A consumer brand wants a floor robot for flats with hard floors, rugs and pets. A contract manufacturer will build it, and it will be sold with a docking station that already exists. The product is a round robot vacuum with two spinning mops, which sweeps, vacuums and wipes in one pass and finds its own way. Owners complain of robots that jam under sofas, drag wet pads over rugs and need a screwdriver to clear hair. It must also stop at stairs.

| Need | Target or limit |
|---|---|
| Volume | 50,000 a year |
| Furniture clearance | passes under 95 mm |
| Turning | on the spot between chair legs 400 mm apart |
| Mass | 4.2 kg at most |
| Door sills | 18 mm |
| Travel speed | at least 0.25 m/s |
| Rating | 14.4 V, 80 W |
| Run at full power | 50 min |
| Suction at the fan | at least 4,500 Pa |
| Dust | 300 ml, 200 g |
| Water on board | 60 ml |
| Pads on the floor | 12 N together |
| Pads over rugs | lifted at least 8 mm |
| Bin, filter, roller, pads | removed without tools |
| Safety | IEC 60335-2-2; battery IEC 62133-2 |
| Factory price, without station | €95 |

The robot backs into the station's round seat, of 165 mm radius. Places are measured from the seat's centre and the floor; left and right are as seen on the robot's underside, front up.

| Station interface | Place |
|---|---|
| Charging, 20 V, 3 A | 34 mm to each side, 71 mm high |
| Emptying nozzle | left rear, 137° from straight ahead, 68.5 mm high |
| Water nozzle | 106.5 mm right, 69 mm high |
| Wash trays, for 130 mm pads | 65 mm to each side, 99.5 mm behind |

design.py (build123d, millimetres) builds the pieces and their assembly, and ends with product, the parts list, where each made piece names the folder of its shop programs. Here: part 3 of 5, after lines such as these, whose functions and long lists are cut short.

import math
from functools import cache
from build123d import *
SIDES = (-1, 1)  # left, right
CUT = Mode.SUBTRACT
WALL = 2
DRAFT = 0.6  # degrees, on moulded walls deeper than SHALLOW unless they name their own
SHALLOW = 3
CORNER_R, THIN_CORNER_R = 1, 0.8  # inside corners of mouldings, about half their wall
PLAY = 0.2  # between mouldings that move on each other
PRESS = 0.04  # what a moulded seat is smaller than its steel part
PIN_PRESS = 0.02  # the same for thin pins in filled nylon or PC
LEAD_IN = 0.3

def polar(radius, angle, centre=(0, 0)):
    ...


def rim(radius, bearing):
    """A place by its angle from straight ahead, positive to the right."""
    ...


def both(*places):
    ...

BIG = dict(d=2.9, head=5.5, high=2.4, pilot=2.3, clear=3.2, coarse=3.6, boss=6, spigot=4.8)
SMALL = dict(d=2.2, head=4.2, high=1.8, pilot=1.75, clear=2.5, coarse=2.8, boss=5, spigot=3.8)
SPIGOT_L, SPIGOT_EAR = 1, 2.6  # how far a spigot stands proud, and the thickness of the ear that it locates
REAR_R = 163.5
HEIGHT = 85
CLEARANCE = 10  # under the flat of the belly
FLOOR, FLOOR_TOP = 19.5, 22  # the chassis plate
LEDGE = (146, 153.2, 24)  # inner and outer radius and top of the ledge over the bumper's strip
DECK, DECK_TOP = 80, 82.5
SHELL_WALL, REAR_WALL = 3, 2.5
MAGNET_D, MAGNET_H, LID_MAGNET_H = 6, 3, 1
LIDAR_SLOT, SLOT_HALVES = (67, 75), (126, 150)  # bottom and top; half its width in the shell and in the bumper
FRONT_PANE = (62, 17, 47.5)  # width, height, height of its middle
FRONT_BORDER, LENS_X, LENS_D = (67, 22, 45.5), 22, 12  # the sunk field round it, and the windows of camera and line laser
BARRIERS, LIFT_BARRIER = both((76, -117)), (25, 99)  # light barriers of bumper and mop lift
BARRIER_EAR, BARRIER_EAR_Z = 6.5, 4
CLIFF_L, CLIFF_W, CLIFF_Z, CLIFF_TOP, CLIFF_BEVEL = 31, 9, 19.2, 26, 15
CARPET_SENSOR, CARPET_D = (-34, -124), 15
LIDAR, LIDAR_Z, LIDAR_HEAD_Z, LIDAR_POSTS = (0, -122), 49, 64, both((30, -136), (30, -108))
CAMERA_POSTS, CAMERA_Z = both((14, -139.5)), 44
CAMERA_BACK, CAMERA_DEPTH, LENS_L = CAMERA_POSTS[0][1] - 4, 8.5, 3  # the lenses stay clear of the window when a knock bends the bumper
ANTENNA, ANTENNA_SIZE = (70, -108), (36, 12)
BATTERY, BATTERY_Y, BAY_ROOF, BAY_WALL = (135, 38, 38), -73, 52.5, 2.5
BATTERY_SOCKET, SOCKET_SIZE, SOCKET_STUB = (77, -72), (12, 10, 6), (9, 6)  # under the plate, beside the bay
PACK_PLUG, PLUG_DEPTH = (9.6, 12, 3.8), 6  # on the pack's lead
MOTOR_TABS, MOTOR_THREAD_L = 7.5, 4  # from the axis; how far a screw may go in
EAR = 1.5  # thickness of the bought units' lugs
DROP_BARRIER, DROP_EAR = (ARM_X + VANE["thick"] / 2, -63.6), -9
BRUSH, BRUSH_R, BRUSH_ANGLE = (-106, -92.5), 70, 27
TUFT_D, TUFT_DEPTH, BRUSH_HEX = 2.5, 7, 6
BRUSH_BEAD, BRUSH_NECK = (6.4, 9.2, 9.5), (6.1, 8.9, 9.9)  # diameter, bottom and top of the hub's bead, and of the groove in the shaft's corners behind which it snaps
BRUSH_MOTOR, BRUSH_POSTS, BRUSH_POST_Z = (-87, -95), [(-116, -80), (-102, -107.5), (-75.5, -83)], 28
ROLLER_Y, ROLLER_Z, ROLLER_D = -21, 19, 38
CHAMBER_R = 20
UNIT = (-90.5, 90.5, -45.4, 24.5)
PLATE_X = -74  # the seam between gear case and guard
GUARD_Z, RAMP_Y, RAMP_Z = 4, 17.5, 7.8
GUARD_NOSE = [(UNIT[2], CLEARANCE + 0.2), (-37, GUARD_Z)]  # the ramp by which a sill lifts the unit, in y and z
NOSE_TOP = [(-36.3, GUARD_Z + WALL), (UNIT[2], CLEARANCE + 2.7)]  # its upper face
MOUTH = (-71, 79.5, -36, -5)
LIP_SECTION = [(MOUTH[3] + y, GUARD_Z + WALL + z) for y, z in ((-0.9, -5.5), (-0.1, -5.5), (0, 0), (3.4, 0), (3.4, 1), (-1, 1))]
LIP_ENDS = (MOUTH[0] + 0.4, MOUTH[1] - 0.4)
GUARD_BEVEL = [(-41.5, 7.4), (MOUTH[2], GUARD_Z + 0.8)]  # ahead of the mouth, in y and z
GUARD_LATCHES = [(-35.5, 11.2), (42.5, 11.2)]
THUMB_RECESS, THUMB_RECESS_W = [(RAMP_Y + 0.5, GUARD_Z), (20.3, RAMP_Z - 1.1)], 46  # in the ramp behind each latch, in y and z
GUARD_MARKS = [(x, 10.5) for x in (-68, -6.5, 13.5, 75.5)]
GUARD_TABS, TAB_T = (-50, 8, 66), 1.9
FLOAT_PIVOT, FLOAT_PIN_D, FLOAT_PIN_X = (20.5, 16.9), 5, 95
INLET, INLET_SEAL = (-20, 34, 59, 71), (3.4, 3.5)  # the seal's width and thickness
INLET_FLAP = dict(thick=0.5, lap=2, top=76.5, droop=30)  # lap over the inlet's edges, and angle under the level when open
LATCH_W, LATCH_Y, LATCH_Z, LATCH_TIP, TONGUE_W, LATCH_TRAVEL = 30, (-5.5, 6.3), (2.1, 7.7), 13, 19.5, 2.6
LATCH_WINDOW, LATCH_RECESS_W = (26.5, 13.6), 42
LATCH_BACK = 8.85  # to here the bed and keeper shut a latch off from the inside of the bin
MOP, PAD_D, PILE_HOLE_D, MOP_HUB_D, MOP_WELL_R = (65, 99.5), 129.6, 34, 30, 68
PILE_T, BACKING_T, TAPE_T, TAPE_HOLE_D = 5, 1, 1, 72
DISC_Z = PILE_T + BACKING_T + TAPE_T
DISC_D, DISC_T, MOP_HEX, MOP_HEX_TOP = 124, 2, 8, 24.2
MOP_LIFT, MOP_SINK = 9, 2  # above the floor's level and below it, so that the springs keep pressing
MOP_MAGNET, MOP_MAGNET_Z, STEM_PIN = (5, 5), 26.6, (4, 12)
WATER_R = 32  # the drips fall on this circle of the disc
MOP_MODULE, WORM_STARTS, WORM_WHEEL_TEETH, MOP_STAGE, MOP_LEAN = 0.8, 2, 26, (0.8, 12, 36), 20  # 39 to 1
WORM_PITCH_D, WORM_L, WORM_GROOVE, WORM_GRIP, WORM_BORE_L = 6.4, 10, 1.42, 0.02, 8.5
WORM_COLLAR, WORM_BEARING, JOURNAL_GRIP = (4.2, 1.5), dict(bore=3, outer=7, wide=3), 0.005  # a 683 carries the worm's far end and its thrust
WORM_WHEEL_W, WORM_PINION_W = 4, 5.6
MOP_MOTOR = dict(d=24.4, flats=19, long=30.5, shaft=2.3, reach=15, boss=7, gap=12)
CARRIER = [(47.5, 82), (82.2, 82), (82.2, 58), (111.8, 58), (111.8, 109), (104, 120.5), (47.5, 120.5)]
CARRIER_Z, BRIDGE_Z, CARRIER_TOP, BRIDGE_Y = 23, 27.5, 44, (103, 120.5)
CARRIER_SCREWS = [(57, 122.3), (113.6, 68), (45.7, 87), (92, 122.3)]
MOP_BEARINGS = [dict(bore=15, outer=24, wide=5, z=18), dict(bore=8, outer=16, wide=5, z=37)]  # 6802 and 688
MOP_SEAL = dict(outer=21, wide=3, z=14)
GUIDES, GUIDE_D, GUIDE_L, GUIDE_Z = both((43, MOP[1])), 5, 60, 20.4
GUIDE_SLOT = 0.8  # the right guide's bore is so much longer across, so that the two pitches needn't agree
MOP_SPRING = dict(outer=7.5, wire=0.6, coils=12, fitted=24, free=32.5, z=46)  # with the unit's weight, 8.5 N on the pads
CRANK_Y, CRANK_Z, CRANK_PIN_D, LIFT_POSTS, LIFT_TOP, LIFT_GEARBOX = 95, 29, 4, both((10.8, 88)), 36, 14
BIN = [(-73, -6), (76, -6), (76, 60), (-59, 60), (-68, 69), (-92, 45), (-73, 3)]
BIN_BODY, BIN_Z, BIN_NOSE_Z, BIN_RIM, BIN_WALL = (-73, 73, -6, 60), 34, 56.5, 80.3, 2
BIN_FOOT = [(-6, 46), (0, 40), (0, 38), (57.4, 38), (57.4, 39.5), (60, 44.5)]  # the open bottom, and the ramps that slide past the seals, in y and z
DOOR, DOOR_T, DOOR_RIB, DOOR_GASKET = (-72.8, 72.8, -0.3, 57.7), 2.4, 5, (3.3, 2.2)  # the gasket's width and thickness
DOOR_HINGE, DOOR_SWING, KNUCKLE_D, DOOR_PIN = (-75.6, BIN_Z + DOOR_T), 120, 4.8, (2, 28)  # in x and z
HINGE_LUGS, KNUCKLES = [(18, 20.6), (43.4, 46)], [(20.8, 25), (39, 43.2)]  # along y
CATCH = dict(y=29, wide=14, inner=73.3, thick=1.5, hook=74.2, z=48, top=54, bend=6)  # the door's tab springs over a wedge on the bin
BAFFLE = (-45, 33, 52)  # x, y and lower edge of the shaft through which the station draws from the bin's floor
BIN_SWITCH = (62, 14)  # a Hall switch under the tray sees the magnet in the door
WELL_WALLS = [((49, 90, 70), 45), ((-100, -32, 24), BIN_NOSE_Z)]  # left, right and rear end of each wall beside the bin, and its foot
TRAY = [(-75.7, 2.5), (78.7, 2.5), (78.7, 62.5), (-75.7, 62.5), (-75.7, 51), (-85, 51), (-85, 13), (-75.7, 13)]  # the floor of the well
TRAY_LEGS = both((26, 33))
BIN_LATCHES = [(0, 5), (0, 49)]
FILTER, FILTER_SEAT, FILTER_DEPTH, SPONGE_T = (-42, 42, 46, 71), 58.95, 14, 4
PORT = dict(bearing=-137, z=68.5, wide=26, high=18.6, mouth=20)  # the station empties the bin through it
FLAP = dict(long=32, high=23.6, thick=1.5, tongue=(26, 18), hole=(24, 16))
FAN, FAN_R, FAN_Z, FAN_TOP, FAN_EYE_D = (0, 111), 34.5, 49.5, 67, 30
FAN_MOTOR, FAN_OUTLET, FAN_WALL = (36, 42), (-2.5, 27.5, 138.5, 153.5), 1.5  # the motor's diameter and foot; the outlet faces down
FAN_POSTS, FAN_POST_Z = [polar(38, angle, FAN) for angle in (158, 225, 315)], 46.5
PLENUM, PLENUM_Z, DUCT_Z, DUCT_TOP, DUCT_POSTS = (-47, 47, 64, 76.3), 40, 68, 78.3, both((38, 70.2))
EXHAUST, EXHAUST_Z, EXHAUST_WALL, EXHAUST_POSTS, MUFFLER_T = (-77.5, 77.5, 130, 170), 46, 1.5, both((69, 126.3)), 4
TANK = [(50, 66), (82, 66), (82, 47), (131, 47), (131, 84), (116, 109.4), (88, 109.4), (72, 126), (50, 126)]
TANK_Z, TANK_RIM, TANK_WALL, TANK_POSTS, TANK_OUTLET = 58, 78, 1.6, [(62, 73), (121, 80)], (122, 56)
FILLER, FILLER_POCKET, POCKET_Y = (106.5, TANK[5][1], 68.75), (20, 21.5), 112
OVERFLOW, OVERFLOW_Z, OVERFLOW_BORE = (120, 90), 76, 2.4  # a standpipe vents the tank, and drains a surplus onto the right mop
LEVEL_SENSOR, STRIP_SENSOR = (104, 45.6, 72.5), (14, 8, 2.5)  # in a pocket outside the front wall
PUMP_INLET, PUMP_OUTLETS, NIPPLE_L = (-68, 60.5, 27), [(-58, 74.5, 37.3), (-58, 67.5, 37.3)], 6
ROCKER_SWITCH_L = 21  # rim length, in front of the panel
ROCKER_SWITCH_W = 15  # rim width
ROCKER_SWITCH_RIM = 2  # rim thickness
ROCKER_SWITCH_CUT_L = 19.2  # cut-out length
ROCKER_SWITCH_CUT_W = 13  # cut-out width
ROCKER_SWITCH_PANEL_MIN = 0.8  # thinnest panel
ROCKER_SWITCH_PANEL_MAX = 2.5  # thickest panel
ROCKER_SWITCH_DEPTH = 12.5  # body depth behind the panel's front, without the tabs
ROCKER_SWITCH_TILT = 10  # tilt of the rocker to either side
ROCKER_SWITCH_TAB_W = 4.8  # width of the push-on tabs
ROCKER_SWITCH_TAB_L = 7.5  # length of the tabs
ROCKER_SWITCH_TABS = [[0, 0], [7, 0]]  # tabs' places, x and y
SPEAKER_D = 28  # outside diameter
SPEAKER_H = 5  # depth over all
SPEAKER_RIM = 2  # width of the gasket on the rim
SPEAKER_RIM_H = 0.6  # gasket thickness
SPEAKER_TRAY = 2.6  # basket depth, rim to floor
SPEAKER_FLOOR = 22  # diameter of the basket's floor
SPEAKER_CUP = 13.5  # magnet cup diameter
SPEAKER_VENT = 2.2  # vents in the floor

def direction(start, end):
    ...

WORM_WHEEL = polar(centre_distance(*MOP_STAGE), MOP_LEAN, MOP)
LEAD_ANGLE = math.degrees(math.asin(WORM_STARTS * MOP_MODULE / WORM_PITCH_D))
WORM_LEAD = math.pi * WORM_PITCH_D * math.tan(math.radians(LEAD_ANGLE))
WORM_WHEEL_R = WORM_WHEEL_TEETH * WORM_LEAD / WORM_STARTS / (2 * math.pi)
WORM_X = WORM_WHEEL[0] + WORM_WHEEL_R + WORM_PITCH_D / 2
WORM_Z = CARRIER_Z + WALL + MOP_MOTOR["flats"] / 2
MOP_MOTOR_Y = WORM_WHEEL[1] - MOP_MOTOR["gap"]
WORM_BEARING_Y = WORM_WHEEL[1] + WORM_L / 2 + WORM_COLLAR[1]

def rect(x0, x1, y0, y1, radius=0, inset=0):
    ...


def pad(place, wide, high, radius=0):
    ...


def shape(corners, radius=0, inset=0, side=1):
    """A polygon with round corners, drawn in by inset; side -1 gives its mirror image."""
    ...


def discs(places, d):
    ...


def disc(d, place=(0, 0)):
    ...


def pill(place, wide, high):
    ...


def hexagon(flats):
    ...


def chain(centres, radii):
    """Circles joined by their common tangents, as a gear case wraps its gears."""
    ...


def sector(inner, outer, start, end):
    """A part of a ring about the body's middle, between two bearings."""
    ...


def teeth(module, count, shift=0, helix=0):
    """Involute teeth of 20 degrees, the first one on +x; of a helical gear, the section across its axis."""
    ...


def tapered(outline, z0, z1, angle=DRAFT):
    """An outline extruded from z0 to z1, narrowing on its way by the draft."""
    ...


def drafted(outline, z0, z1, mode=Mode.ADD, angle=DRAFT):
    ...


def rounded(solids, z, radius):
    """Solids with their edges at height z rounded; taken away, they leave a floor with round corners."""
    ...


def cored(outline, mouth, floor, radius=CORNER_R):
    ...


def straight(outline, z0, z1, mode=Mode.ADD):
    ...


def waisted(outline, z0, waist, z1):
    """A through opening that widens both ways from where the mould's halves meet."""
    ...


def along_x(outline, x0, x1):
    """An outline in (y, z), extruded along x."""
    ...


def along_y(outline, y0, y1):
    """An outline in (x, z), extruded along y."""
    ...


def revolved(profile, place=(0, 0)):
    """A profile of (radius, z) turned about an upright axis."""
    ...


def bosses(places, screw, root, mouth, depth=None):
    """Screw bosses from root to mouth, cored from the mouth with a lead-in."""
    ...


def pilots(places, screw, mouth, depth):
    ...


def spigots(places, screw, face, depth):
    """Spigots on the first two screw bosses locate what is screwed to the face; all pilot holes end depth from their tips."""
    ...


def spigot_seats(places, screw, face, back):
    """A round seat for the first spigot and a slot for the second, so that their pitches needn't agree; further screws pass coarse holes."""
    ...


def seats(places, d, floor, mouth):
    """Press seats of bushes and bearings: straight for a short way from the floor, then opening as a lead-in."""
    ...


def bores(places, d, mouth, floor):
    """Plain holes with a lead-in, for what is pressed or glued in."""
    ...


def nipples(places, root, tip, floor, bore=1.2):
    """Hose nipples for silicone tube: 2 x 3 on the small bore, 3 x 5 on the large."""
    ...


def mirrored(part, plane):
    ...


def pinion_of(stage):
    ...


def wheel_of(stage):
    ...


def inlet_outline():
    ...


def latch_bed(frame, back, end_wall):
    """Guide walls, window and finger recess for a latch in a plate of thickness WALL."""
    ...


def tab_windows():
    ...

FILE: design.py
def make_guard():
    left, right, top = PLATE_X + 0.4, UNIT[1], GUARD_Z + WALL
    with BuildPart() as guard:
        section = [*GUARD_NOSE, (RAMP_Y, GUARD_Z), (UNIT[3], RAMP_Z - 1), (UNIT[3], RAMP_Z), (UNIT[3] - 3, RAMP_Z), (RAMP_Y + 0.4, top), *NOSE_TOP]
        add(along_x(shape(section), left, right))
        drafted([rect(x - 7, x + 7, UNIT[2], UNIT[2] + TAB_T) for x in GUARD_TABS], CLEARANCE + 0.5, FLOAT_PIVOT[1] + 2.4)
        back = ROLLER_Y + CHAMBER_R + WALL  # a rib behind the chamber's wall keeps the tabs on their pegs
        add(along_x(shape([(back + 0.1, top), (back + 0.6, top + 1.3), (back + 1.8, top + 1.3), (back + 1.8, top)]), -12, 19))
        add(tab_windows(), mode=CUT)
        add(along_x(shape([*GUARD_BEVEL, (MOUTH[2], 0), (GUARD_BEVEL[0][0], 0)]), *MOUTH[:2]), mode=CUT)
        (start, _), (end, floor) = THUMB_RECESS
        for place in GUARD_LATCHES:
            x0, x1 = (place[0] + side * THUMB_RECESS_W / 2 for side in SIDES)
            add(along_x(shape([(start, top - 0.5), (start + 0.8, RAMP_Z), (end + 1.7, RAMP_Z), (end + 1.7, floor)]), x0 - 1.2, x1 + 1.2))
            add(along_x(shape([*THUMB_RECESS, (30, floor), (30, GUARD_Z)]), x0, x1), mode=CUT)
            latch_bed(Pos(*place, GUARD_Z), LATCH_Y[1], 1.2)
        straight([rect(*MOUTH), *(rect(x - TONGUE_W / 2, x + TONGUE_W / 2, y + LATCH_WINDOW[1] / 2 + 1.6, 30) for x, y in GUARD_LATCHES)], 0, 10, CUT)
        straight([pad(place, 8, 6) for place in GUARD_MARKS], GUARD_Z, GUARD_Z + 0.6, CUT)
    return guard.part


def make_guard_lip():
    """Hangs from a flange that is glued onto the guard."""
    with BuildPart() as lip:
        add(along_x(shape(LIP_SECTION), *LIP_ENDS))
    return lip.part


# Mops


def make_mop_pad():
    """Microfibre pile."""
    with BuildPart() as cloth:
        straight(disc(PAD_D) - disc(PILE_HOLE_D), 0, PILE_T)
    return cloth.part


def make_pad_backing():
    """Loop cloth, sewn to the pile; the pad peels off the hook tape for washing."""
    with BuildPart() as cloth:
        straight(disc(PAD_D - 2) - disc(MOP_HUB_D - 0.2), 0, BACKING_T)
    return cloth.part


def make_hook_tape():
    with BuildPart() as tape:
        straight(disc(DISC_D - 1) - disc(TAPE_HOLE_D), 0, TAPE_T)
    return tape.part

def make_mop_disc():
    top = DISC_Z + DISC_T
    hub = top + 1
    with BuildPart() as backing:
        straight(disc(DISC_D), DISC_Z, top)
        drafted(disc(MOP_HUB_D), DISC_Z, 2)
        straight(disc(MOP_HUB_D), top, hub)
        drafted(disc(MOP_HUB_D - 3.6), 2, hub - 2.5, CUT)
        drafted(hexagon(MOP_HEX), hub, MOP_HEX_TOP)
        bores([(0, 0)], STEM_PIN[0] - PRESS, MOP_HEX_TOP, MOP_MAGNET_Z - STEM_PIN[1])
        drafted(disc(3), MOP_MAGNET_Z - STEM_PIN[1], hub + 1, CUT)
        straight([Rot(0, 0, 45 * k) * sector(WATER_R - 3, WATER_R + 3, -16, 16) for k in range(8)], DISC_Z, top, CUT)  # the water drips through
    return backing.part


def make_mop_spindle():
    lower, upper = MOP_BEARINGS
    seat = lower["z"] + lower["wide"]
    with BuildPart() as spindle:
        straight(teeth(*wheel_of(MOP_STAGE)), 26, 31.5)
        straight(disc(22) - disc(12), 31.5, 28.6, CUT)
        journal = (lower["bore"] + PRESS) / 2
        add(revolved([(0, 26), (9, 26), (8.5, seat), (journal, seat), (journal, seat - 2.8), (journal - 0.15, 12.5), (0, 12.5)]))
        drafted(disc(10.4), 31.5, upper["z"])
        straight(disc(upper["bore"] + PRESS), upper["z"], upper["z"] + upper["wide"])
        drafted(hexagon(MOP_HEX + 0.3), 12.5, MOP_HEX_TOP, CUT)
        # the magnet drops in from above and is drawn onto a shoulder
        drafted(disc(MOP_MAGNET[0] + PLAY), MOP_MAGNET_Z, upper["z"] + upper["wide"], CUT, angle=-DRAFT)
        bores([(0, 0)], STEM_PIN[0] + 0.25, MOP_HEX_TOP, MOP_MAGNET_Z)
    return spindle.part


def worm_wheel_blank():
    """Drawn upside down: the wheel's rim from z = 0, the pinion above it."""
    hub, rim_r, top = 3.25, WORM_WHEEL_R - 1.25 * MOP_MODULE - 1.6, WORM_WHEEL_W + WORM_PINION_W
    with BuildPart() as blank:
        drafted(disc(2 * (WORM_WHEEL_R + MOP_MODULE)), 0, WORM_WHEEL_W)
        straight(teeth(*pinion_of(MOP_STAGE)), WORM_WHEEL_W, top)
        add(revolved([(hub, 0), (rim_r, 0), (rim_r - 0.2, WORM_WHEEL_W - 2.2), (hub + 0.2, WORM_WHEEL_W - 2.2)]), mode=CUT)
        waisted(disc(3.1), 0, top / 2, top)
    return blank.part


def make_worm_wheel():
    """Right-handed teeth, hobbed at the worm's lead angle; they run in grease."""
    twist = math.degrees(WORM_WHEEL_W * math.tan(math.radians(LEAD_ANGLE)) / WORM_WHEEL_R)
    section = Rot(0, 0, -twist / 2) * teeth(MOP_MODULE, WORM_WHEEL_TEETH, helix=LEAD_ANGLE)
    core = disc(2 * (WORM_WHEEL_R - 1.25 * MOP_MODULE - 1))
    with BuildPart() as wheel:
        add(worm_wheel_blank())
        straight(disc(30) - core, 0, WORM_WHEEL_W, CUT)
        add(Solid.extrude_linear_with_rotation(section, (0, 0, 0), (0, 0, WORM_WHEEL_W), twist).cut(*tapered(core, -1, 9, 0)))
    return wheel.part


def make_worm():
    """The thread runs from z = 0 to the motor's end; collar and journal lie below it."""
    tip, root, pitch = WORM_PITCH_D / 2 + MOP_MODULE, WORM_PITCH_D / 2 - 1.25 * MOP_MODULE, WORM_PITCH_D / 2
    start = WORM_L / 2 - 2 * WORM_LEAD
    width = lambda radius: WORM_GROOVE / 2 + (radius - pitch) * math.tan(math.radians(20))
    section = Plane.XZ * shape([(root, start - width(root)), (tip + 0.1, start - width(tip + 0.1)), (tip + 0.1, start + width(tip + 0.1)), (root, start + width(root))])
    turn = Solid.sweep(section.face(), Wire([Edge.make_helix(WORM_LEAD, WORM_LEAD, pitch, center=(0, 0, start))]), is_frenet=True)
    collar, shoulder = WORM_COLLAR[0] / 2, -WORM_COLLAR[1]
    journal, end = (WORM_BEARING["bore"] + JOURNAL_GRIP) / 2, shoulder - WORM_BEARING["wide"]
    with BuildPart() as worm:
        straight(Rot(0, 0, 45) * disc(2 * tip), 0, WORM_L)
        for thread in range(WORM_STARTS):
            for k in range(4):
                add(Pos(0, 0, k * WORM_LEAD) * Rot(0, 0, 360 * thread / WORM_STARTS) * turn, mode=CUT)
        add(revolved([(0, 0), (collar, 0), (collar, shoulder), (journal, shoulder), (journal, end + LEAD_IN), (journal - LEAD_IN, end), (0, end)]))
        bore, floor = (MOP_MOTOR["shaft"] - WORM_GRIP) / 2, WORM_L - WORM_BORE_L
        add(revolved([(0, floor - 0.6), (bore, floor), (bore, WORM_L - 0.2), (bore + 0.2, WORM_L), (0, WORM_L)]), mode=CUT)
    return worm.part


def worm_bearing_bed(side):
    return along_y(disc(WORM_BEARING["outer"] + 0.02, (side * WORM_X, WORM_Z)), WORM_BEARING_Y - 0.05, WORM_BEARING_Y + WORM_BEARING["wide"] + 1)


def make_mop_carrier():
    floor, (lower, _) = CARRIER_Z + WALL, MOP_BEARINGS
    motor = MOP_MOTOR
    with BuildPart() as carrier:
        bridge = rect(-49, 49, *BRIDGE_Y) + [rect(side * 37.5, side * 49, MOP[1] - 5.5, BRIDGE_Y[1]) for side in SIDES]
        straight(bridge, BRIDGE_Z, BRIDGE_Z + WALL)
        straight([rect(-49, 49, y, y + WALL) for y in (BRIDGE_Y[0], 110.5, BRIDGE_Y[1] - WALL)], BRIDGE_Z + WALL, BRIDGE_Z + 4.5)
        straight([rect(-49, 49, y, y + WALL) for y in (110.5, BRIDGE_Y[1] - WALL)], BRIDGE_Z, BRIDGE_Z - 3)
        straight(rect(LIFT_BARRIER[0] - 1, LIFT_BARRIER[0] + 1, LIFT_BARRIER[1] - 2, BRIDGE_Y[0]), BRIDGE_Z, BRIDGE_Z + 4.5)  # vane of the light barrier
        boxes = [shape(CARRIER, 3.5, side=side) for side in SIDES]
        add(tapered(boxes, BRIDGE_Z, CARRIER_TOP) + tapered(boxes, BRIDGE_Z, CARRIER_Z) + tapered(discs(GUIDES, 9.6), BRIDGE_Z, MOP_SPRING["z"]))
        drafted([rect(side * GUIDES[1][0], side * (CARRIER[0][0] + 1), MOP[1] - 3.2, MOP[1] + 3.2) for side in SIDES], BRIDGE_Z, CARRIER_TOP - 0.1)
        drafted(discs(both(MOP), lower["outer"] + 4), CARRIER_Z, lower["z"] - 1.5)
        drafted(discs(both(MOP), MOP_SEAL["outer"] + 4), lower["z"] - 1.5, 12.5)
        drafted([shape(CARRIER, 2, inset=WALL + 0.1, side=side) for side in SIDES], floor, CARRIER_TOP + 3, CUT, angle=-DRAFT)
        # the motors lie between a slotted wall and two stops
        walls = [rect(side * (WORM_X - 5.2), side * (CARRIER[3][0] - 1), MOP_MOTOR_Y, MOP_MOTOR_Y + WALL) for side in SIDES]
        stops = [pad((side * (WORM_X + way * 10.2), MOP_MOTOR_Y - motor["long"] - 2.3), 1.6, 4.4) for side in SIDES for way in SIDES]
        drafted(walls + stops, floor, WORM_Z + 5)
        add(along_y([shape([(side * WORM_X + x, z) for x, z in ((-3.6, WORM_Z), (3.6, WORM_Z), (3.8, 45), (-3.8, 45))]) + disc(motor["boss"] + 0.2, (side * WORM_X, WORM_Z)) for side in SIDES],
                    MOP_MOTOR_Y - 1, MOP_MOTOR_Y + 3), mode=CUT)
        # each worm's bearing lies in a cradle, beside a cheek and against two ribs that take its thrust
        near, far, radius = WORM_BEARING_Y, WORM_BEARING_Y + WORM_BEARING["wide"], WORM_BEARING["outer"] / 2
        for side in SIDES:
            x = lambda out: side * (WORM_X + out)
            add(tapered(rect(x(-radius - 0.4), x(radius + 1.8), near - 1, far + 0.2), floor, WORM_Z - 2.7)[0].cut(*worm_bearing_bed(side)))
            cheek = rect(x(radius - 0.08), x(radius + 1.8), near, far + 1) + rect(x(radius - 1), x(radius + 1.8), far - 0.06, BRIDGE_Y[1] - 1)
            drafted([cheek, rect(x(-radius - 0.4), x(1 - radius), far - 0.06, BRIDGE_Y[1] - 1)], floor, WORM_Z + 2.5)
        leads = [pad((side * WORM_X + way * MOTOR_TABS, CARRIER[2][1] + 1), 2.4, 6) for side in SIDES for way in SIDES]
        drafted(leads, WORM_Z - 1.5, CARRIER_TOP + 1, CUT, angle=-DRAFT)
        drafted(discs(both(*CARRIER_SCREWS), SMALL["boss"]), BRIDGE_Z, CARRIER_TOP)
        for side in SIDES:
            spigots([(side * x, y) for x, y in CARRIER_SCREWS], SMALL, CARRIER_TOP, -15)
        thrust = WORM_Z - WORM_WHEEL_W / 2 - WORM_PINION_W - 0.1
        straight(discs(both(WORM_WHEEL), 6.4), floor, thrust)
        bores(both(WORM_WHEEL), 3 - PIN_PRESS, thrust, CARRIER_Z + 0.8)
        seats(both(MOP), lower["outer"], lower["z"], floor + 0.2)  # of a 6802 bearing
        straight(discs(both(MOP), MOP_SEAL["outer"] + 0.4), MOP_SEAL["z"] + MOP_SEAL["wide"], lower["z"], CUT)
        straight(discs(both(MOP), MOP_SEAL["outer"] - PRESS), MOP_SEAL["z"], MOP_SEAL["z"] + MOP_SEAL["wide"], CUT)
        straight(discs(both(MOP), lower["bore"] + 1.5), 12.5, MOP_SEAL["z"], CUT)
        guide = GUIDE_D + 0.15
        waisted([disc(guide, GUIDES[0]), pill(GUIDES[1], guide + GUIDE_SLOT, guide)], BRIDGE_Z - 1, 36, MOP_SPRING["z"] + 1)
    return carrier.part


@cache
def make_right_mop_cover():
    upper = MOP_BEARINGS[1]
    seat = upper["z"] + upper["wide"]
    with BuildPart() as cover:
        straight(shape(CARRIER, 3.5, inset=0.2) + discs(CARRIER_SCREWS, 6) - disc(10, GUIDES[1]), CARRIER_TOP, CARRIER_TOP + WALL)
        straight(discs(CARRIER_SCREWS, 6), CARRIER_TOP, CARRIER_TOP + SPIGOT_EAR)
        drafted(disc(upper["outer"] + 4, MOP), CARRIER_TOP, upper["z"])
        post = pad((WORM_X, WORM_BEARING_Y + WORM_BEARING["wide"] / 2), 4.6, WORM_BEARING["wide"] - 0.2)  # holds the worm's bearing in its cradle
        add(tapered(post, CARRIER_TOP, WORM_Z + 2)[0].cut(*worm_bearing_bed(1)))
        drafted(disc(6.4, WORM_WHEEL), CARRIER_TOP, WORM_Z + 2.15)
        seats([MOP], upper["outer"], seat, upper["z"])  # seat of a 688 bearing
        straight(disc(13.4, MOP), seat, CARRIER_TOP, CUT)
        drafted(disc(3, MOP), CARRIER_TOP, MOP_MAGNET_Z + MOP_MAGNET[1] + 0.3)  # shuts the magnet in
        drafted(disc(3.12, WORM_WHEEL), WORM_Z + 2.15, CARRIER_TOP, CUT)
        spigot_seats(CARRIER_SCREWS, SMALL, CARRIER_TOP, CARRIER_TOP + SPIGOT_EAR)
        straight([pill((WORM_X, MOP_MOTOR_Y - 6.5 * k), 18, 3) for k in range(1, 5)], CARRIER_TOP, CARRIER_TOP + WALL, CUT)  # vents over the motor
    return cover.part


def make_left_mop_cover():
    return mirrored(make_right_mop_cover(), Plane.YZ)


def d_shaft(grow=0):
    """The lift motor's shaft: 3 mm, 2.5 over its flat."""
    return disc(3 + 2 * grow) - rect(-3, 3, 1 + grow, 3)


def make_lift_crank():
    """Half a turn lifts the mops; drawn along its shaft, from the motor's face."""
    throw, face = (0, -(MOP_LIFT + MOP_SINK) / 2), BRIDGE_Y[0] - CRANK_Y - 0.4
    with BuildPart() as crank:
        straight(chain([(0, 0), throw], [3.6, CRANK_PIN_D / 2 + 0.3]), face - 3, face)
        drafted(disc(7), face - 3, 0.9)
        drafted(disc(CRANK_PIN_D, throw), face, face + 5.5)
        straight(d_shaft(-PRESS / 2), 0, face, CUT)
    return crank.part


def make_motor_clamp():
    with BuildPart() as clamp:
        straight(pill((0, LIFT_POSTS[0][1]), 29, 8) - discs(LIFT_POSTS, SMALL["clear"]), LIFT_TOP, LIFT_TOP + WALL)
    return clamp.part


# Bin, air and water

NOSE = Pos(*[(a + b) / 2 for a, b in zip(BIN[4], BIN[5])]) * Rot(0, 0, 45)  # the slanted face of the bin's corner
PORT_MOUTH = rim(REAR_R - REAR_WALL, PORT["bearing"])
DUCT_PLAN = Pos((NOSE.position + Vector(PORT_MOUTH)) / 2) * Rot(0, 0, direction(tuple(NOSE.position), PORT_MOUTH) - 90)
DUCT_FRAME = DUCT_PLAN * Pos(0, 0, PORT["z"]) * Rot(-90, 0, 0)


def bin_wall_x(z):
    """The outer face of the side walls under the step."""
    return BIN_BODY[1] - 0.1 - (BIN_RIM - z) * math.tan(math.radians(DRAFT))


def bin_body(inset):
    front, rear = BIN_FOOT[:3], BIN_FOOT[3:]
    section = [(BIN_BODY[2] - 4, front[0][1] + 4), *front[1:2], (front[2][0], 20), (rear[0][0], 20), rear[1], (2 * rear[2][0] - rear[1][0], 2 * rear[2][1] - rear[1][1]), (90, 100), (-30, 100)]
    with BuildPart(mode=Mode.PRIVATE) as lower:
        drafted(rect(*BIN_BODY, radius=3, inset=inset + BIN_BODY[1] - bin_wall_x(BIN_NOSE_Z + inset)), BIN_NOSE_Z + inset, front[2][1] - inset)
        add(along_x(shape(section, inset=inset), -100, 100), mode=Mode.INTERSECT)
    return lower.part + tapered(shape(BIN, 3 - inset, inset=inset), BIN_RIM, BIN_NOSE_Z + inset)


def tongue_notch():
    return rect(-TONGUE_W / 2 - 0.3, TONGUE_W / 2 + 0.3, BIN_RIM + WALL - LATCH_Z[1] - 0.3, BIN_RIM + 1)


def bin_front_openings():
    return along_y([inlet_outline(), tongue_notch()], -30, BIN_BODY[2] + 2.8)


def bin_rear_openings():
    """The filter's window with the rebate for its flange, and the notch for the rear latch."""
    window = along_y(rect(*FILTER, radius=3), BIN_BODY[3] - 3, 100)[0].fuse(*along_y(rect(*FILTER, radius=3, inset=-1.5), FILTER_SEAT, 100))
    return [window, *along_y(tongue_notch(), BIN_BODY[3] - 3, 100)]


def bin_port():
    """Cut rearward through the slanted wall, the way that its slide draws."""
    hole = NOSE * (Plane.XZ * pad((0, PORT["z"]), *FLAP["hole"], 4).face())
    return Solid.extrude(hole.moved(Pos(0, -2 * BIN_WALL, 0)), (0, 60, 0))


def hinge_holes():
    """For the door's pin, which is pressed into both lugs and held by its grooves."""
    return [along_y(disc(DOOR_PIN[0] - PIN_PRESS, DOOR_HINGE), y0, y1)[0] for y0, y1 in ((-60, HINGE_LUGS[0][1]), (HINGE_LUGS[1][0], 120))]


def catch_outline(grow=0):
    """The wedge that the door's tab springs over, seen from the side."""
    return rect(CATCH["y"] - 3.5 - grow, CATCH["y"] + 3.5 + grow, CATCH["z"] - 4 - grow, CATCH["z"])


def make_bin():
    """Open at the bottom, where its door closes it.."""
    (x, z), radius = DOOR_HINGE, KNUCKLE_D / 2
    with BuildPart() as tub:
        add(bin_body(0))
        lug = disc(KNUCKLE_D, DOOR_HINGE) + shape([(x - radius, z), (x + radius, z), (1 - BIN_BODY[1], BIN_FOOT[2][1] + 0.6), (1 - BIN_BODY[1], BIN_NOSE_Z + 1), (x - radius - 0.25, BIN_NOSE_Z + 1)])
        for y0, y1 in HINGE_LUGS:
            add(along_y(lug, y0 - 1, y1 + 1)[0] & tapered(rect(-90, -60, y0 + 0.04, y1 - 0.04), z - radius - 1, BIN_NOSE_Z + 1, -DRAFT)[0])
        wedge = catch_outline().bounding_box()
        add(along_y(shape([(BIN_BODY[1] - 1, wedge.min.Y), (CATCH["hook"], CATCH["z"] - 0.5), (CATCH["hook"], CATCH["z"]), (BIN_BODY[1] - 1, CATCH["z"])]), wedge.min.X, wedge.max.X))
        add(bin_body(BIN_WALL), mode=CUT)
        add([*bin_front_openings(), *bin_rear_openings(), bin_port(), *hinge_holes()], mode=CUT)
    return tub.part


def door_holes():
    return [along_y(disc(DOOR_PIN[0] + 0.15, DOOR_HINGE), y0, y1)[0] for y0, y1 in ((-60, KNUCKLES[0][1]), (KNUCKLES[1][0], 120))]


def catch_window():
    """What a slide forms: the window in the door's tab, and the room under its flared tip."""
    outer = CATCH["inner"] + CATCH["thick"]
    room = along_x(rect(CATCH["y"] - CATCH["wide"], CATCH["y"] + CATCH["wide"], DOOR_HINGE[1], CATCH["top"]), outer, 100)[0]
    return room.fuse(*along_x(catch_outline(0.4), CATCH["inner"] - 0.3, outer))


def make_bin_door():
    """The bin's whole floor."""
    (x, top), inner = DOOR_HINGE, CATCH["inner"]
    outer, y0, y1 = inner + CATCH["thick"], CATCH["y"] - CATCH["wide"] / 2, CATCH["y"] + CATCH["wide"] / 2
    back = math.radians(180 - DOOR_SWING)
    heel = (-x - bin_wall_x(top + 5)) / math.cos(back)  # meets the bin's wall when the door is open
    with BuildPart() as door:
        straight(rect(*DOOR, radius=2) + rect(DOOR[1] - 1, outer, y0, y1), BIN_Z, top)
        drafted(rect(*DOOR, radius=6, inset=DOOR_GASKET[0] + 0.3) - rect(*DOOR, radius=6, inset=DOOR_GASKET[0] + 1.9), top, top + DOOR_RIB)
        for span in KNUCKLES:
            add(along_y(disc(KNUCKLE_D, DOOR_HINGE) + rect(x, DOOR[0] + 1, BIN_Z, top), *span))
        straight(rect(x - heel, x, *KNUCKLES[1]), top, top - 1.4)
        flare = CATCH["z"] + 2.5
        tab = shape([(inner - 0.2, top), (outer, top), (outer, flare), (outer + 1.2, CATCH["top"]), (inner + 1.2, CATCH["top"]), (inner, flare)])
        add(along_y(tab, y0, y1)[0] & tapered(rect(60, 90, y0, y1), top, CATCH["top"])[0])
        add(door_holes() + along_x(catch_outline(0.4), inner - 0.3, outer), mode=CUT)
        bores([BIN_SWITCH], MAGNET_D + 0.1, BIN_Z, BIN_Z + LID_MAGNET_H)
    return door.part


def make_door_gasket():
    with BuildPart() as gasket:
        straight(rect(*DOOR, radius=2) - rect(*DOOR, radius=6, inset=DOOR_GASKET[0]), 0, DOOR_GASKET[1])
    return gasket.part


def make_bin_tray():
    """Carries the bin, and keeps fingers and dirt from the cables when the bin is out; its walls end under the shell's."""
    (_, y0), (x1, y1), (x0, _) = TRAY[0], TRAY[2], TRAY[5]
    floor = BIN_Z - WALL
    with BuildPart() as tray:
        straight(shape(TRAY, 2.5), floor, BIN_Z)
        walls = shape(TRAY, 2.5) - shape(TRAY, 1, inset=WALL)
        seal = FILTER[1] + 4
        for left, right, top in ((x0, -seal, BIN_NOSE_Z), (-seal, seal, FILTER[2] - 3), (seal, x1, WELL_WALLS[0][1])):
            drafted(walls & rect(left - 0.5, right + 0.5, y0 + 3.5, y1), BIN_Z, top - 0.4)
        bosses(TRAY_LEGS, BIG, floor, FLOOR_TOP, depth=8.5)
    return tray.part


def bin_latch_frames():
    top = BIN_RIM + WALL
    return [Pos(*BIN_LATCHES[0], top) * Rot(180, 0, 0), Pos(*BIN_LATCHES[1], top) * Rot(0, 180, 0)]


def make_bin_lid():
    top = BIN_RIM + WALL
    with BuildPart() as lid:
        straight(shape(BIN, 3), BIN_RIM, top)
        tongue = shape(BIN, 1.2, inset=BIN_WALL + 0.1) - shape(BIN, 0.5, inset=BIN_WALL + 1.4) - pad((0, 27), 38, 80)
        straight(tongue, BIN_RIM, BIN_RIM - WALL)
        straight(pad((0, 27), 120, 38, 3) - [pad(place, 46, 18) for place in BIN_LATCHES], top - 0.5, top, CUT)
        straight(rect(-52, 80, BIN_BODY[3] - 3.5, 70), top - 0.4, top, CUT)
        x, y, edge = BAFFLE
        baffle = rect(x - 1.8, x, y, 70) + rect(-100, x, y, y + 1.8)
        drafted(baffle & rect(*BIN_BODY, inset=BIN_WALL + 0.25), BIN_RIM, edge)
        drafted(baffle & shape(BIN, inset=BIN_WALL + 0.15) & rect(-100, BIN_BODY[0] + 4, 0, 70), BIN_RIM, BIN_NOSE_Z + BIN_WALL + 0.2)
        for frame in bin_latch_frames():
            latch_bed(frame, LATCH_BACK, 1.6)
    return lid.part


def make_port_flap():
    """Its frame is glued to the bin and seals on the duct; the station sucks the tongue open, along the duct's wall."""
    long, high = (size / 2 for size in FLAP["tongue"])
    with BuildPart() as flap:
        slit = rect(-long - 1, 30, -high - 1, high + 1, 4.5) - rect(-long, 40, -high, high, 3.5) - rect(long, 50, -20, 20)
        straight(pad((0, 0), FLAP["long"], FLAP["high"], 3) - slit, 0, FLAP["thick"])
    return flap.part


def make_inlet_flap():
    """Glued by its top edge to the bin's front wall, which is y = 0. It hangs shut at rest; here the fan's pull holds it open."""
    (x0, x1, z0, z1), thick, lap = INLET, INLET_FLAP["thick"], INLET_FLAP["lap"]
    half, under = LATCH_W / 2 + 3.5, BIN_RIM + WALL - LATCH_Z[1] - 1.9  # clear of the latch's keeper
    edge = rect(x0 - lap, x1 + lap, z1, INLET_FLAP["top"]) - rect(-half, half, under, BIN_RIM)
    root, upright = (0, z1), 90 - INLET_FLAP["droop"]
    tip = polar(z1 - z0 + lap, -INLET_FLAP["droop"], root)
    with BuildPart() as flap:
        add(along_y(edge, 0, thick))
        add(along_x(shape([root, tip, polar(thick, upright, tip), polar(thick, upright, root)]), x0 - lap, x1 + lap))
    return flap.part


def make_filter_sponge():
    with BuildPart() as sponge:
        straight(rect(*FILTER, radius=3, inset=1.8), 0, SPONGE_T)
    return sponge.part


def make_mouth_seal():
    with BuildPart() as seal:
        straight(rect(*FILTER, radius=3, inset=-2.5) - rect(*FILTER, radius=3, inset=2.5), 0, 6.5)
    return seal.part


def duct_outline(inset=0):
    x0, x1, y0, y1 = PLENUM
    return shape([(x0, y0), (x1, y0), (x1, y1), (33, y1), (33, 122), (20, 134), (-20, 134), (-33, 122), (-33, y1), (x0, y1)], 2.5 - inset / 2, inset=inset)


def duct_mouth():
    return along_y(rect(*FILTER, radius=3, inset=2), 50, PLENUM[2] + 2.6)


def make_fan_duct():
    wall, step = WALL, (DUCT_TOP - DUCT_Z) * math.tan(math.radians(DRAFT)) + 0.05
    with BuildPart() as duct:
        drafted(duct_outline(), DUCT_TOP, DUCT_Z)
        drafted(rect(*PLENUM, radius=2.8, inset=step), DUCT_Z, PLENUM_Z)
        cored(duct_outline(wall), DUCT_TOP, DUCT_Z + wall)
        cored(rect(*PLENUM, radius=3.5, inset=wall + step), DUCT_Z + wall + CORNER_R, PLENUM_Z + wall, THIN_CORNER_R)
        straight(disc(FAN_EYE_D, FAN), DUCT_Z, DUCT_Z + wall, CUT)
        straight(discs(DUCT_POSTS, BIG["clear"]), PLENUM_Z, PLENUM_Z + wall, CUT)
        add(duct_mouth(), mode=CUT)
    return duct.part


def make_duct_seal():
    with BuildPart() as seal:
        straight(duct_outline(-1) - duct_outline(3), 0, 2.5)
    return seal.part


def make_fan_seal():
    with BuildPart() as seal:
        straight(disc(FAN_EYE_D + 12) - disc(FAN_EYE_D), 0, 1.5)
    return seal.part


def make_fan_mount():
    with BuildPart() as mount:
        add(revolved([(1.2, 0), (4, 0), (4, FAN_Z - FAN_POST_Z), (2.5, FAN_Z - FAN_POST_Z), (2.5, 5.2), (2.2, 5.5), (1.2, 5.5)]))
    return mount.part


def fan_outlet(grow=0):
    return rect(*FAN_OUTLET, radius=1, inset=-grow)


def make_exhaust_duct():
    """With the chassis and the rear wall it makes a closed room that takes the fan's air to the vents.."""
    x0, x1, y0, y1 = EXHAUST
    top = EXHAUST_Z + EXHAUST_WALL
    outline = disc(2 * (REAR_R - REAR_WALL - 0.45)) & rect(*EXHAUST)
    with BuildPart() as duct:
        ears = [chain([(x, y), (x, y0 + 1)], [3, 3]) - disc(SMALL["clear"], (x, y)) for x, y in EXHAUST_POSTS]
        straight(outline + ears - fan_outlet(), EXHAUST_Z, top)
        wall = EXHAUST_WALL + 0.1
        drafted(outline - rect(x0 + wall, x1 - wall, y0 + wall, y1, 1), EXHAUST_Z, FLOOR_TOP)
    return duct.part


def make_outlet_seal():
    with BuildPart() as seal:
        straight(fan_outlet(3.2) - fan_outlet(), 0, 3)
    return seal.part


def make_muffler():
    """Lines the floor of the exhaust duct, under the vents."""
    with BuildPart() as foam:
        edge = [rim(REAR_R - REAR_WALL - 1, 180 + 13.5 * k) for k in range(-2, 3)]
        straight(shape([(edge[-1][0], EXHAUST[2] + 2), (edge[0][0], EXHAUST[2] + 2), *edge], 2), 0, MUFFLER_T)
    return foam.part


def make_emptying_duct():
    """Drawn along its length from its middle; z is rearward and y is down."""
    upright = DUCT_FRAME.inverse()
    bore = (PORT["wide"], PORT["high"])
    outline = pad((0, 0), *(size + 2 * WALL for size in bore), 5)
    with BuildPart() as duct:
        add(tapered(outline, 0, -45, 0.5) + tapered(outline, 0, 45, 0.5))
        waisted(pad((0, 0), *bore, 3), -46, 0, 46)
        add(upright * tapered(rect(-60, 60, -60, FLAP["thick"] - 0.4), 0, HEIGHT, 0)[0].moved(NOSE), mode=CUT)
        add(upright * rounded(tapered(disc(2 * (REAR_R - REAR_WALL - 0.02)), FLOOR_TOP, DECK), DECK, CORNER_R)[0], mode=Mode.INTERSECT)
    return duct.part


def filler_hole():
    return along_y(disc(8, FILLER[::2]), FILLER[1] - 2.4, 160)


def make_tank():
    with BuildPart() as tank:
        drafted(shape(TANK, 4), TANK_RIM, TANK_Z)
        drafted(shape(TANK, 3, inset=TANK_WALL), TANK_RIM, TANK_Z + TANK_WALL, CUT)
        drafted(discs(TANK_POSTS, BIG["boss"]), TANK_Z + TANK_WALL, TANK_Z + 10)
        pilots(TANK_POSTS, BIG, TANK_Z, 8.3)
        nipples([TANK_OUTLET], TANK_Z, TANK_Z - NIPPLE_L, TANK_Z + TANK_WALL)
        drafted(disc(OVERFLOW_BORE + 3, OVERFLOW), TANK_Z + TANK_WALL, OVERFLOW_Z)
        nipples([OVERFLOW], TANK_Z, TANK_Z - NIPPLE_L, OVERFLOW_Z, OVERFLOW_BORE)
        straight(discs(TANK_POSTS, 12.6), TANK_Z, TANK_Z - WALL)  # these rings sit on the posts' tops
        bores(TANK_POSTS, 9.9, TANK_Z - WALL, TANK_Z)
        (x, y, z), (wide, high, thick) = LEVEL_SENSOR, STRIP_SENSOR
        drafted(pad((x, y), wide + 3, thick + 3, 1), TANK_RIM, z - high / 2)
        straight(pad((x, y), wide - PRESS, thick - PRESS), z + high / 2, z + high / 2 - SHALLOW, CUT)
        drafted(pad((x, y), wide - PRESS, thick - PRESS), z + high / 2 - SHALLOW, z - high / 2, CUT, angle=-1)
        add(filler_hole(), mode=CUT)
    return tank.part


def make_tank_lid():
    with BuildPart() as lid:
        straight(shape(TANK, 4), TANK_RIM, TANK_RIM + TANK_WALL)
        straight(shape(TANK, 3, inset=TANK_WALL + 0.05) - shape(TANK, 2, inset=TANK_WALL + 1.3), TANK_RIM, TANK_RIM - WALL)
    return lid.part


# Bought parts


def screw(d, length, head, high, point):
    """A pan head with a cross recess; the shank points to -z."""
    with BuildPart() as part:
        add(revolved([(0, -length), (0.1 * d if point else 0.38 * d, -length), (d / 2, -length + (0.8 if point else 0.12) * d), (d / 2, 0),
                      (head / 2, 0), (head / 2, 0.55 * high), (0.32 * head, high), (0, high)]))
        straight(pad((0, 0), 0.55 * head, 0.13 * head) + pad((0, 0), 0.13 * head, 0.55 * head), high, 0.35 * high, CUT)
    return part.part


def tapping_screw(size, length):
    return screw(size["d"], length, size["head"], size["high"], True)


def rod(d, length):
    """A dowel pin or a disc magnet, from z = 0."""
    with BuildPart() as part:
        straight(disc(d), 0, length)
        chamfer(part.edges().filter_by(GeomType.CIRCLE), 0.2)
    return part.part


def ring(bore, outer, wide):
    """A bush, seal, bearing ring or the envelope of a coil spring, from z = 0."""
    with BuildPart() as part:
        straight(disc(outer) - disc(bore), 0, wide)
    return part.part


def bearing_rings(bore, outer, wide, **_):
    race = bore + 0.32 * (outer - bore)
    return ring(bore, race, wide), ring(race + 0.1, outer, wide)


def coil(spring):
    return ring(spring["outer"] - 2 * spring["wire"], spring["outer"], spring["fitted"])


def motor_case(motor, encoder=False):
    """The front face lies on z = 0 and the can below it."""
    d, long = motor["d"], motor["long"]
    with BuildPart() as case:
        straight(disc(d) & pad((0, 0), d + 1, motor.get("flats", d + 1)), 0, -long)
        chamfer(case.edges().group_by(Axis.Z)[-1], 0.6)
        straight(disc(motor["boss"]), 0, 1.6)
        straight(disc(motor["shaft"] + 0.06), 1.6, -4, CUT)
        if "screws" in motor:
            straight(discs([(0, side * motor["screws"]) for side in SIDES], motor["thread"]), 0, -MOTOR_THREAD_L, CUT)
        straight([pad((side * MOTOR_TABS, 0), 0.5, 2.6) for side in SIDES], -long, -long - 3.5)
        if encoder:
            straight(disc(d - 2), -long - 2, -long - 3.2)
            straight(disc(12), -long - 3.2, -long - 7)
        else:
            straight(disc(motor["boss"]), -long, -long - 1.6)
    return case.part


def motor_shaft(motor):
    with BuildPart() as shaft:
        straight(disc(motor["shaft"]), -3.9, motor["reach"])
        chamfer(shaft.edges().group_by(Axis.Z)[-1], 0.2)
    return shaft.part


def lugs(places, towards, z, screw_size):
    """Mounting lugs of a bought unit, each reaching from its body to a screw."""
    for place, inner in zip(places, towards):
        straight(chain([inner, place], [screw_size["boss"] / 2] * 2) - disc(screw_size["clear"], place), z, z + EAR)


def make_brush_motor():
    with BuildPart() as unit:
        straight(chain([BRUSH, BRUSH_MOTOR], [12, 12]), LEDGE[2] + 0.5, 35)
        straight(disc(24, BRUSH_MOTOR), 35, 55)
        straight(disc(10, BRUSH), LEDGE[2] + 0.5, 14)
        lugs(BRUSH_POSTS, [BRUSH, BRUSH, BRUSH_MOTOR], BRUSH_POST_Z, SMALL)
        straight(disc(7.1, BRUSH), 14, 26, CUT)
    return unit.part


def make_brush_shaft():
    with BuildPart() as shaft:
        straight(disc(7), 12.3, 25.9)
        straight(hexagon(BRUSH_HEX), 6, 12.3)
        straight(disc(BRUSH_HEX + 2) - disc(BRUSH_NECK[0]), *BRUSH_NECK[1:], CUT)
    return shaft.part


def make_lift_motor():
    with BuildPart() as unit:
        straight(pad((0, 0), 16, 2 * (CRANK_Z - FLOOR_TOP), 1.5), 0, -LIFT_GEARBOX)
        straight(disc(15.4) & pad((0, 0), 16, 12), -LIFT_GEARBOX, -32)
        straight([pad((side * 5, 0), 0.5, 2) for side in SIDES], -32, -34)
        straight(disc(3.06), 0, -5, CUT)
    return unit.part


def make_lift_shaft():
    with BuildPart() as shaft:
        straight(disc(3), -4.9, 0.8)
        straight(d_shaft(), 0.8, BRIDGE_Y[0] - CRANK_Y - 0.6)
    return shaft.part


def make_fan_case():
    x0, x1, y0, y1 = (edge - middle for edge, middle in zip(FAN_OUTLET, (FAN[0], FAN[0], FAN[1], FAN[1])))
    bend = (y1 + FAN_WALL - 14, FAN_TOP - 14)
    with BuildPart() as case:
        for wall, mode in ((FAN_WALL, Mode.ADD), (0, CUT)):
            low, high = FAN_Z + FAN_WALL - wall, FAN_TOP - FAN_WALL + wall
            snout = rect(0, y1 + wall, low, high) - (rect(bend[0], 60, bend[1], HEIGHT) - disc(2 * (14 - FAN_WALL + wall), bend))
            add(tapered(disc(2 * (FAN_R - FAN_WALL + wall)), low, high, 0) + along_x(snout, x0 - wall, x1 + wall), mode=mode)
        straight(disc(FAN_MOTOR[0]), FAN_MOTOR[1], FAN_Z)
        straight(rect(x0, x1, y0, y1), FAN_Z, FAN_Z + FAN_WALL, CUT)
        straight(disc(FAN_EYE_D), FAN_TOP - 2, FAN_TOP, CUT)
        straight(disc(3.06), FAN_MOTOR[1] + 2, FAN_Z + FAN_WALL, CUT)
        for x, y in FAN_POSTS:
            place = (x - FAN[0], y - FAN[1])
            straight(disc(9, place) - disc(5, place), FAN_Z, FAN_Z + WALL)
    return case.part


def make_fan_impeller():
    foot = FAN_Z + FAN_WALL + 0.5
    with BuildPart() as impeller:
        straight(disc(3), FAN_MOTOR[1] + 2.1, foot + 0.4)
        add(revolved([(0, foot), (27, foot), (27, foot + 1.2), (7, foot + 2), (0, foot + 7.5)]))
        straight([Rot(0, 0, 40 * k) * Pos(19, 0) * Rot(0, 0, 45) * pad((0, 0), 17, 1) for k in range(9)], foot + 0.4, FAN_TOP - 2.5)
    return impeller.part


def make_lidar_base():
    with BuildPart() as base:
        straight(pad(LIDAR, 48, 42, 8), LIDAR_Z, LIDAR_HEAD_Z)
        lugs(LIDAR_POSTS, [(0.6 * x, y) for x, y in LIDAR_POSTS], LIDAR_Z, BIG)
        straight(disc(12.1, LIDAR), LIDAR_HEAD_Z - 6, LIDAR_HEAD_Z, CUT)
    return base.part


def make_lidar_head():
    beam = sum(LIDAR_SLOT[:2]) / 2
    with BuildPart() as head:
        straight(disc(36), LIDAR_HEAD_Z + 0.5, 78)
        chamfer(head.edges().group_by(Axis.Z)[-1], 1.5)
        straight(disc(12), LIDAR_HEAD_Z - 5.9, LIDAR_HEAD_Z + 0.5)
        add(along_y(discs([(side * 5, beam) for side in SIDES], 7), -20, -14), mode=CUT)
    return head.part


def make_camera():
    z, front = FRONT_PANE[2], CAMERA_BACK - CAMERA_DEPTH
    with BuildPart() as module:
        add(along_y(pill((0, z), 56, 14), front, CAMERA_BACK))
        add(along_y(discs(both((LENS_X, z)), 10), front - LENS_L, front))
        lugs(CAMERA_POSTS, [(x, y - 6) for x, y in CAMERA_POSTS], CAMERA_Z, SMALL)
    return module.part


def make_infrared_sensor():
    """Hangs by its lug and looks along -y."""
    with BuildPart() as sensor:
        straight(rect(-8, 8, -10.5, -3.5), 0, -10)
        lugs([(0, 0)], [(0, -5)], -EAR, SMALL)
        add(along_y(discs([(side * 4, -5) for side in SIDES], 5), -11.3, -10.5))
    return sensor.part


def make_cliff_sensor():
    with BuildPart() as sensor:
        straight(pad((0, 0), CLIFF_L - 2.9, CLIFF_W - 2.9), CLIFF_TOP - 1.6, CLIFF_TOP)
        straight(discs([(side * 7, 0) for side in SIDES], 5), CLIFF_Z + 1.7, CLIFF_TOP - 1.6)
    return sensor.part


def make_carpet_sensor():
    with BuildPart() as sensor:
        straight(disc(CARPET_D), CLEARANCE + 0.4, FLOOR_TOP - 0.2)
        straight(disc(CARPET_D + 1.4), FLOOR - WALL, FLOOR)
        straight(pad((0, 0), 4, 8), FLOOR_TOP - 0.2, FLOOR_TOP + 4)
    return sensor.part

def light_barrier(ear, lug):
    """A slotted optical switch on z = 0; a vane passes along y."""
    with BuildPart() as barrier:
        straight(pad((0, 0), 12, 6), 0, 10)
        straight(pad((0, 0), 4, 6), 2.5, 10, CUT)
        straight(rect(*lug) - disc(SMALL["clear"], ear), BARRIER_EAR_Z, BARRIER_EAR_Z + EAR)
    return barrier.part


def make_light_barrier():
    return light_barrier((0, BARRIER_EAR), (-6, 6, 2.9, BARRIER_EAR + 2.5))


def make_drop_barrier():
    return light_barrier((DROP_EAR, 0), (DROP_EAR - 2.5, -5.9, -3, 3))


def make_rocker_switch_housing():
    with BuildPart() as housing:
        with Locations((0, 0, ROCKER_SWITCH_RIM / 2)):
            Box(ROCKER_SWITCH_L, ROCKER_SWITCH_W, ROCKER_SWITCH_RIM)
        fillet(housing.edges().filter_by(Axis.Z), 1)
        chamfer(housing.faces().sort_by(Axis.Z)[-1].edges(), 0.5)
        with Locations((0, 0, -ROCKER_SWITCH_DEPTH / 2)):
            Box(ROCKER_SWITCH_CUT_L - 0.3, ROCKER_SWITCH_CUT_W - 0.3, ROCKER_SWITCH_DEPTH)
        with BuildSketch(Plane.XZ):  # snap wedges at both ends; their slopes take every panel thickness
            end = ROCKER_SWITCH_CUT_L / 2 - 0.2
            Polygon((end, -ROCKER_SWITCH_PANEL_MIN), (end + 0.75, -ROCKER_SWITCH_PANEL_MAX - 0.4), (end, -ROCKER_SWITCH_DEPTH * 0.65), align=None)
            mirror(about=Plane.YZ)
        extrude(amount=ROCKER_SWITCH_CUT_W * 0.22, both=True)
        with Locations((0, 0, -2.5 - ROCKER_SWITCH_L / 10)):  # well for the rocker
            Box(ROCKER_SWITCH_CUT_L - 2.3, ROCKER_SWITCH_CUT_W - 1.7, ROCKER_SWITCH_L, align=(Align.CENTER, Align.CENTER, Align.MIN), mode=Mode.SUBTRACT)
        with Locations(Location((0, 0, ROCKER_SWITCH_RIM / 2), (90, 0, 0))):
            Cylinder(0.65, ROCKER_SWITCH_CUT_W - 0.8, mode=Mode.SUBTRACT)  # the rocker's pivots snap in here
        with Locations(*[(x, y, -ROCKER_SWITCH_DEPTH - ROCKER_SWITCH_TAB_L / 2) for x, y in ROCKER_SWITCH_TABS]):
            Box(0.8, ROCKER_SWITCH_TAB_W, ROCKER_SWITCH_TAB_L)
        with Locations(*[Location((x, y, -ROCKER_SWITCH_DEPTH - ROCKER_SWITCH_TAB_L * 0.6), (0, 90, 0)) for x, y in ROCKER_SWITCH_TABS]):
            Cylinder(ROCKER_SWITCH_TAB_W / 7, 2, mode=Mode.SUBTRACT)
    return housing.part


def make_rocker_switch_rocker():
    r, slope = ROCKER_SWITCH_CUT_L / 2 - 1.3, math.tan(math.radians(ROCKER_SWITCH_TILT))
    top = ROCKER_SWITCH_RIM / 2 + 0.3  # height of the V's bottom above the pivot
    with BuildPart() as level:
        with BuildSketch(Plane.XZ):
            Circle(r)
            Polygon((0, top), (r, top + r * slope), (r, -2), (-r, -2), (-r, top + r * slope), align=None, mode=Mode.INTERSECT)
        extrude(amount=ROCKER_SWITCH_CUT_W / 2 - 1, both=True)
        with Locations(Location((0, 0, 0), (90, 0, 0))):
            Cylinder(0.6, ROCKER_SWITCH_CUT_W - 0.9)
        with BuildSketch(Plane(Location((0.55 * r, 0, top + 0.55 * r * slope), (0, -ROCKER_SWITCH_TILT, 0)))):
            Rectangle(r * 0.4, 0.6)  # I: on
        extrude(amount=-0.2, mode=Mode.SUBTRACT)
        with BuildSketch(Plane(Location((-0.55 * r, 0, top + 0.55 * r * slope), (0, ROCKER_SWITCH_TILT, 0)))):
            Circle(r * 0.2)  # O: off
            Circle(r * 0.2 - 0.5, mode=Mode.SUBTRACT)
        extrude(amount=-0.2, mode=Mode.SUBTRACT)
    with BuildPart() as rocker:
        with Locations(Location((0, 0, ROCKER_SWITCH_RIM / 2), (0, -ROCKER_SWITCH_TILT, 0))):
            add(level.part)
    return rocker.part


def make_speaker_basket():
    a, b, g = SPEAKER_D / 2 - SPEAKER_RIM - 0.8, SPEAKER_FLOOR / 2, -SPEAKER_RIM_H
    with BuildPart() as basket:
        with BuildSketch(Plane.XZ):  # 0.5 mm sheet, pressed to a tray with a flat rim
            with BuildLine():
                Polyline((0, -SPEAKER_TRAY), (b, -SPEAKER_TRAY), (a, g), (SPEAKER_D / 2, g), (SPEAKER_D / 2, g - 0.5), (a + 0.5, g - 0.5), (b + 0.4, -SPEAKER_TRAY - 0.5), (0, -SPEAKER_TRAY - 0.5), close=True)
            make_face()
        revolve(axis=Axis.Z)
        with PolarLocations((SPEAKER_CUP + SPEAKER_FLOOR) / 4, 6):
            Cylinder(SPEAKER_VENT / 2, 100, mode=Mode.SUBTRACT)
        with Locations((0, 0, -SPEAKER_H)):
            Cylinder(SPEAKER_CUP / 2, SPEAKER_H - SPEAKER_TRAY, align=(Align.CENTER, Align.CENTER, Align.MIN))  # the magnet in its cup
        fillet(basket.edges().group_by(Axis.Z)[0], 0.5)
    return basket.part


def make_speaker_cone():
    a, g, c = SPEAKER_D / 2 - SPEAKER_RIM, -SPEAKER_RIM_H, SPEAKER_CUP * 0.36
    roll, low = 0.07 * SPEAKER_D, -SPEAKER_TRAY + 0.6
    with BuildPart() as cone:
        with BuildSketch(Plane.XZ):  # rim, roll, cone and dome: one curve drawn twice, 0.25 mm apart
            with BuildLine():
                for up in (0, 0.25):
                    Line((a - 0.02, g + up), (a - 0.8, g + up))
                    ThreePointArc((a - 0.8, g + up), (a - 0.8 - roll / 2, g + up + 0.1 * roll), (a - 0.8 - roll, g + up))
                    Line((a - 0.8 - roll, g + up), (c, low + up))
                    ThreePointArc((c, low + up), (c / 2, low + up + 0.19 * c), (0, low + up + 0.25 * c))
                Line((a - 0.02, g), (a - 0.02, g + 0.25))
                Line((0, low + 0.25 * c), (0, low + 0.25 * c + 0.25))
            make_face()
        revolve(axis=Axis.Z)
    return cone.part


def make_speaker_gasket():
    with BuildPart() as gasket:
        Cylinder(SPEAKER_D / 2, SPEAKER_RIM_H, align=(Align.CENTER, Align.CENTER, Align.MAX))
        Cylinder(SPEAKER_D / 2 - SPEAKER_RIM, SPEAKER_RIM_H, align=(Align.CENTER, Align.CENTER, Align.MAX), mode=Mode.SUBTRACT)
    return gasket.part


def make_speaker_terminals():
    wide = (SPEAKER_FLOOR - SPEAKER_CUP) / 2 - 0.6
    with BuildPart() as terminals:
        with Locations((0, -(SPEAKER_FLOOR + SPEAKER_CUP) / 4, -SPEAKER_TRAY - 0.5)):
            Box(SPEAKER_CUP * 0.38, wide, 0.6, align=(Align.CENTER, Align.CENTER, Align.MAX))
        with Locations((-SPEAKER_CUP * 0.1, -(SPEAKER_FLOOR + SPEAKER_CUP) / 4, -SPEAKER_TRAY - 1.1), (SPEAKER_CUP * 0.1, -(SPEAKER_FLOOR + SPEAKER_CUP) / 4, -SPEAKER_TRAY - 1.1)):
            Cylinder(min(wide, SPEAKER_CUP * 0.2) * 0.4, 0.2, align=(Align.CENTER, Align.CENTER, Align.MAX))  # solder
    return terminals.part


def make_antenna():
    with BuildPart() as foil:
        straight(pad((0, 0), *ANTENNA_SIZE, 1), 0, -0.4)
    return foil.part


def make_battery():
    long, wide, high = BATTERY
    with BuildPart() as pack:
        add(along_x(pad((0, high / 2), wide, high, 9), -long / 2, long / 2))
    return pack.part


def plug_section(grow=0):
    """In x and z, from the socket's middle; one corner is cut off as a key."""
    half, high = PACK_PLUG[0] / 2, PACK_PLUG[2] / 2
    return shape([(-half, -high), (half, -high), (half, high - 1.4), (half - 1.4, high), (-half, high)], inset=-grow)


def make_battery_socket():
    """Snaps up into the chassis plate, whose underside is z = 0; its mouth looks ahead."""
    (wide, long, high), plate = SOCKET_SIZE, FLOOR_TOP - FLOOR
    edge = SOCKET_STUB[0] / 2
    with BuildPart() as socket:
        straight(pad((0, 0), wide, long), -high, 0)
        straight(pad((0, 0), *SOCKET_STUB), 0, 6)
        add(along_y([shape([(edge - 0.1, plate + 0.05), (edge + 0.6, plate + 0.05), (edge - 0.1, 5.5)], side=side) for side in SIDES], -2, 2))
        add(along_y(Pos(0, -high / 2) * plug_section(-0.02), -long / 2, PLUG_DEPTH - long / 2), mode=CUT)
    return socket.part


def make_battery_plug():
    with BuildPart() as plug:
        add(along_y(plug_section(), PLUG_DEPTH - PACK_PLUG[1], PLUG_DEPTH))
    return plug.part


def make_strip_sensor():
    """A small potted board, sensing through its face z = 0."""
    with BuildPart() as sensor:
        straight(pad((0, 0), *STRIP_SENSOR[:2]), 0, STRIP_SENSOR[2])
    return sensor.part
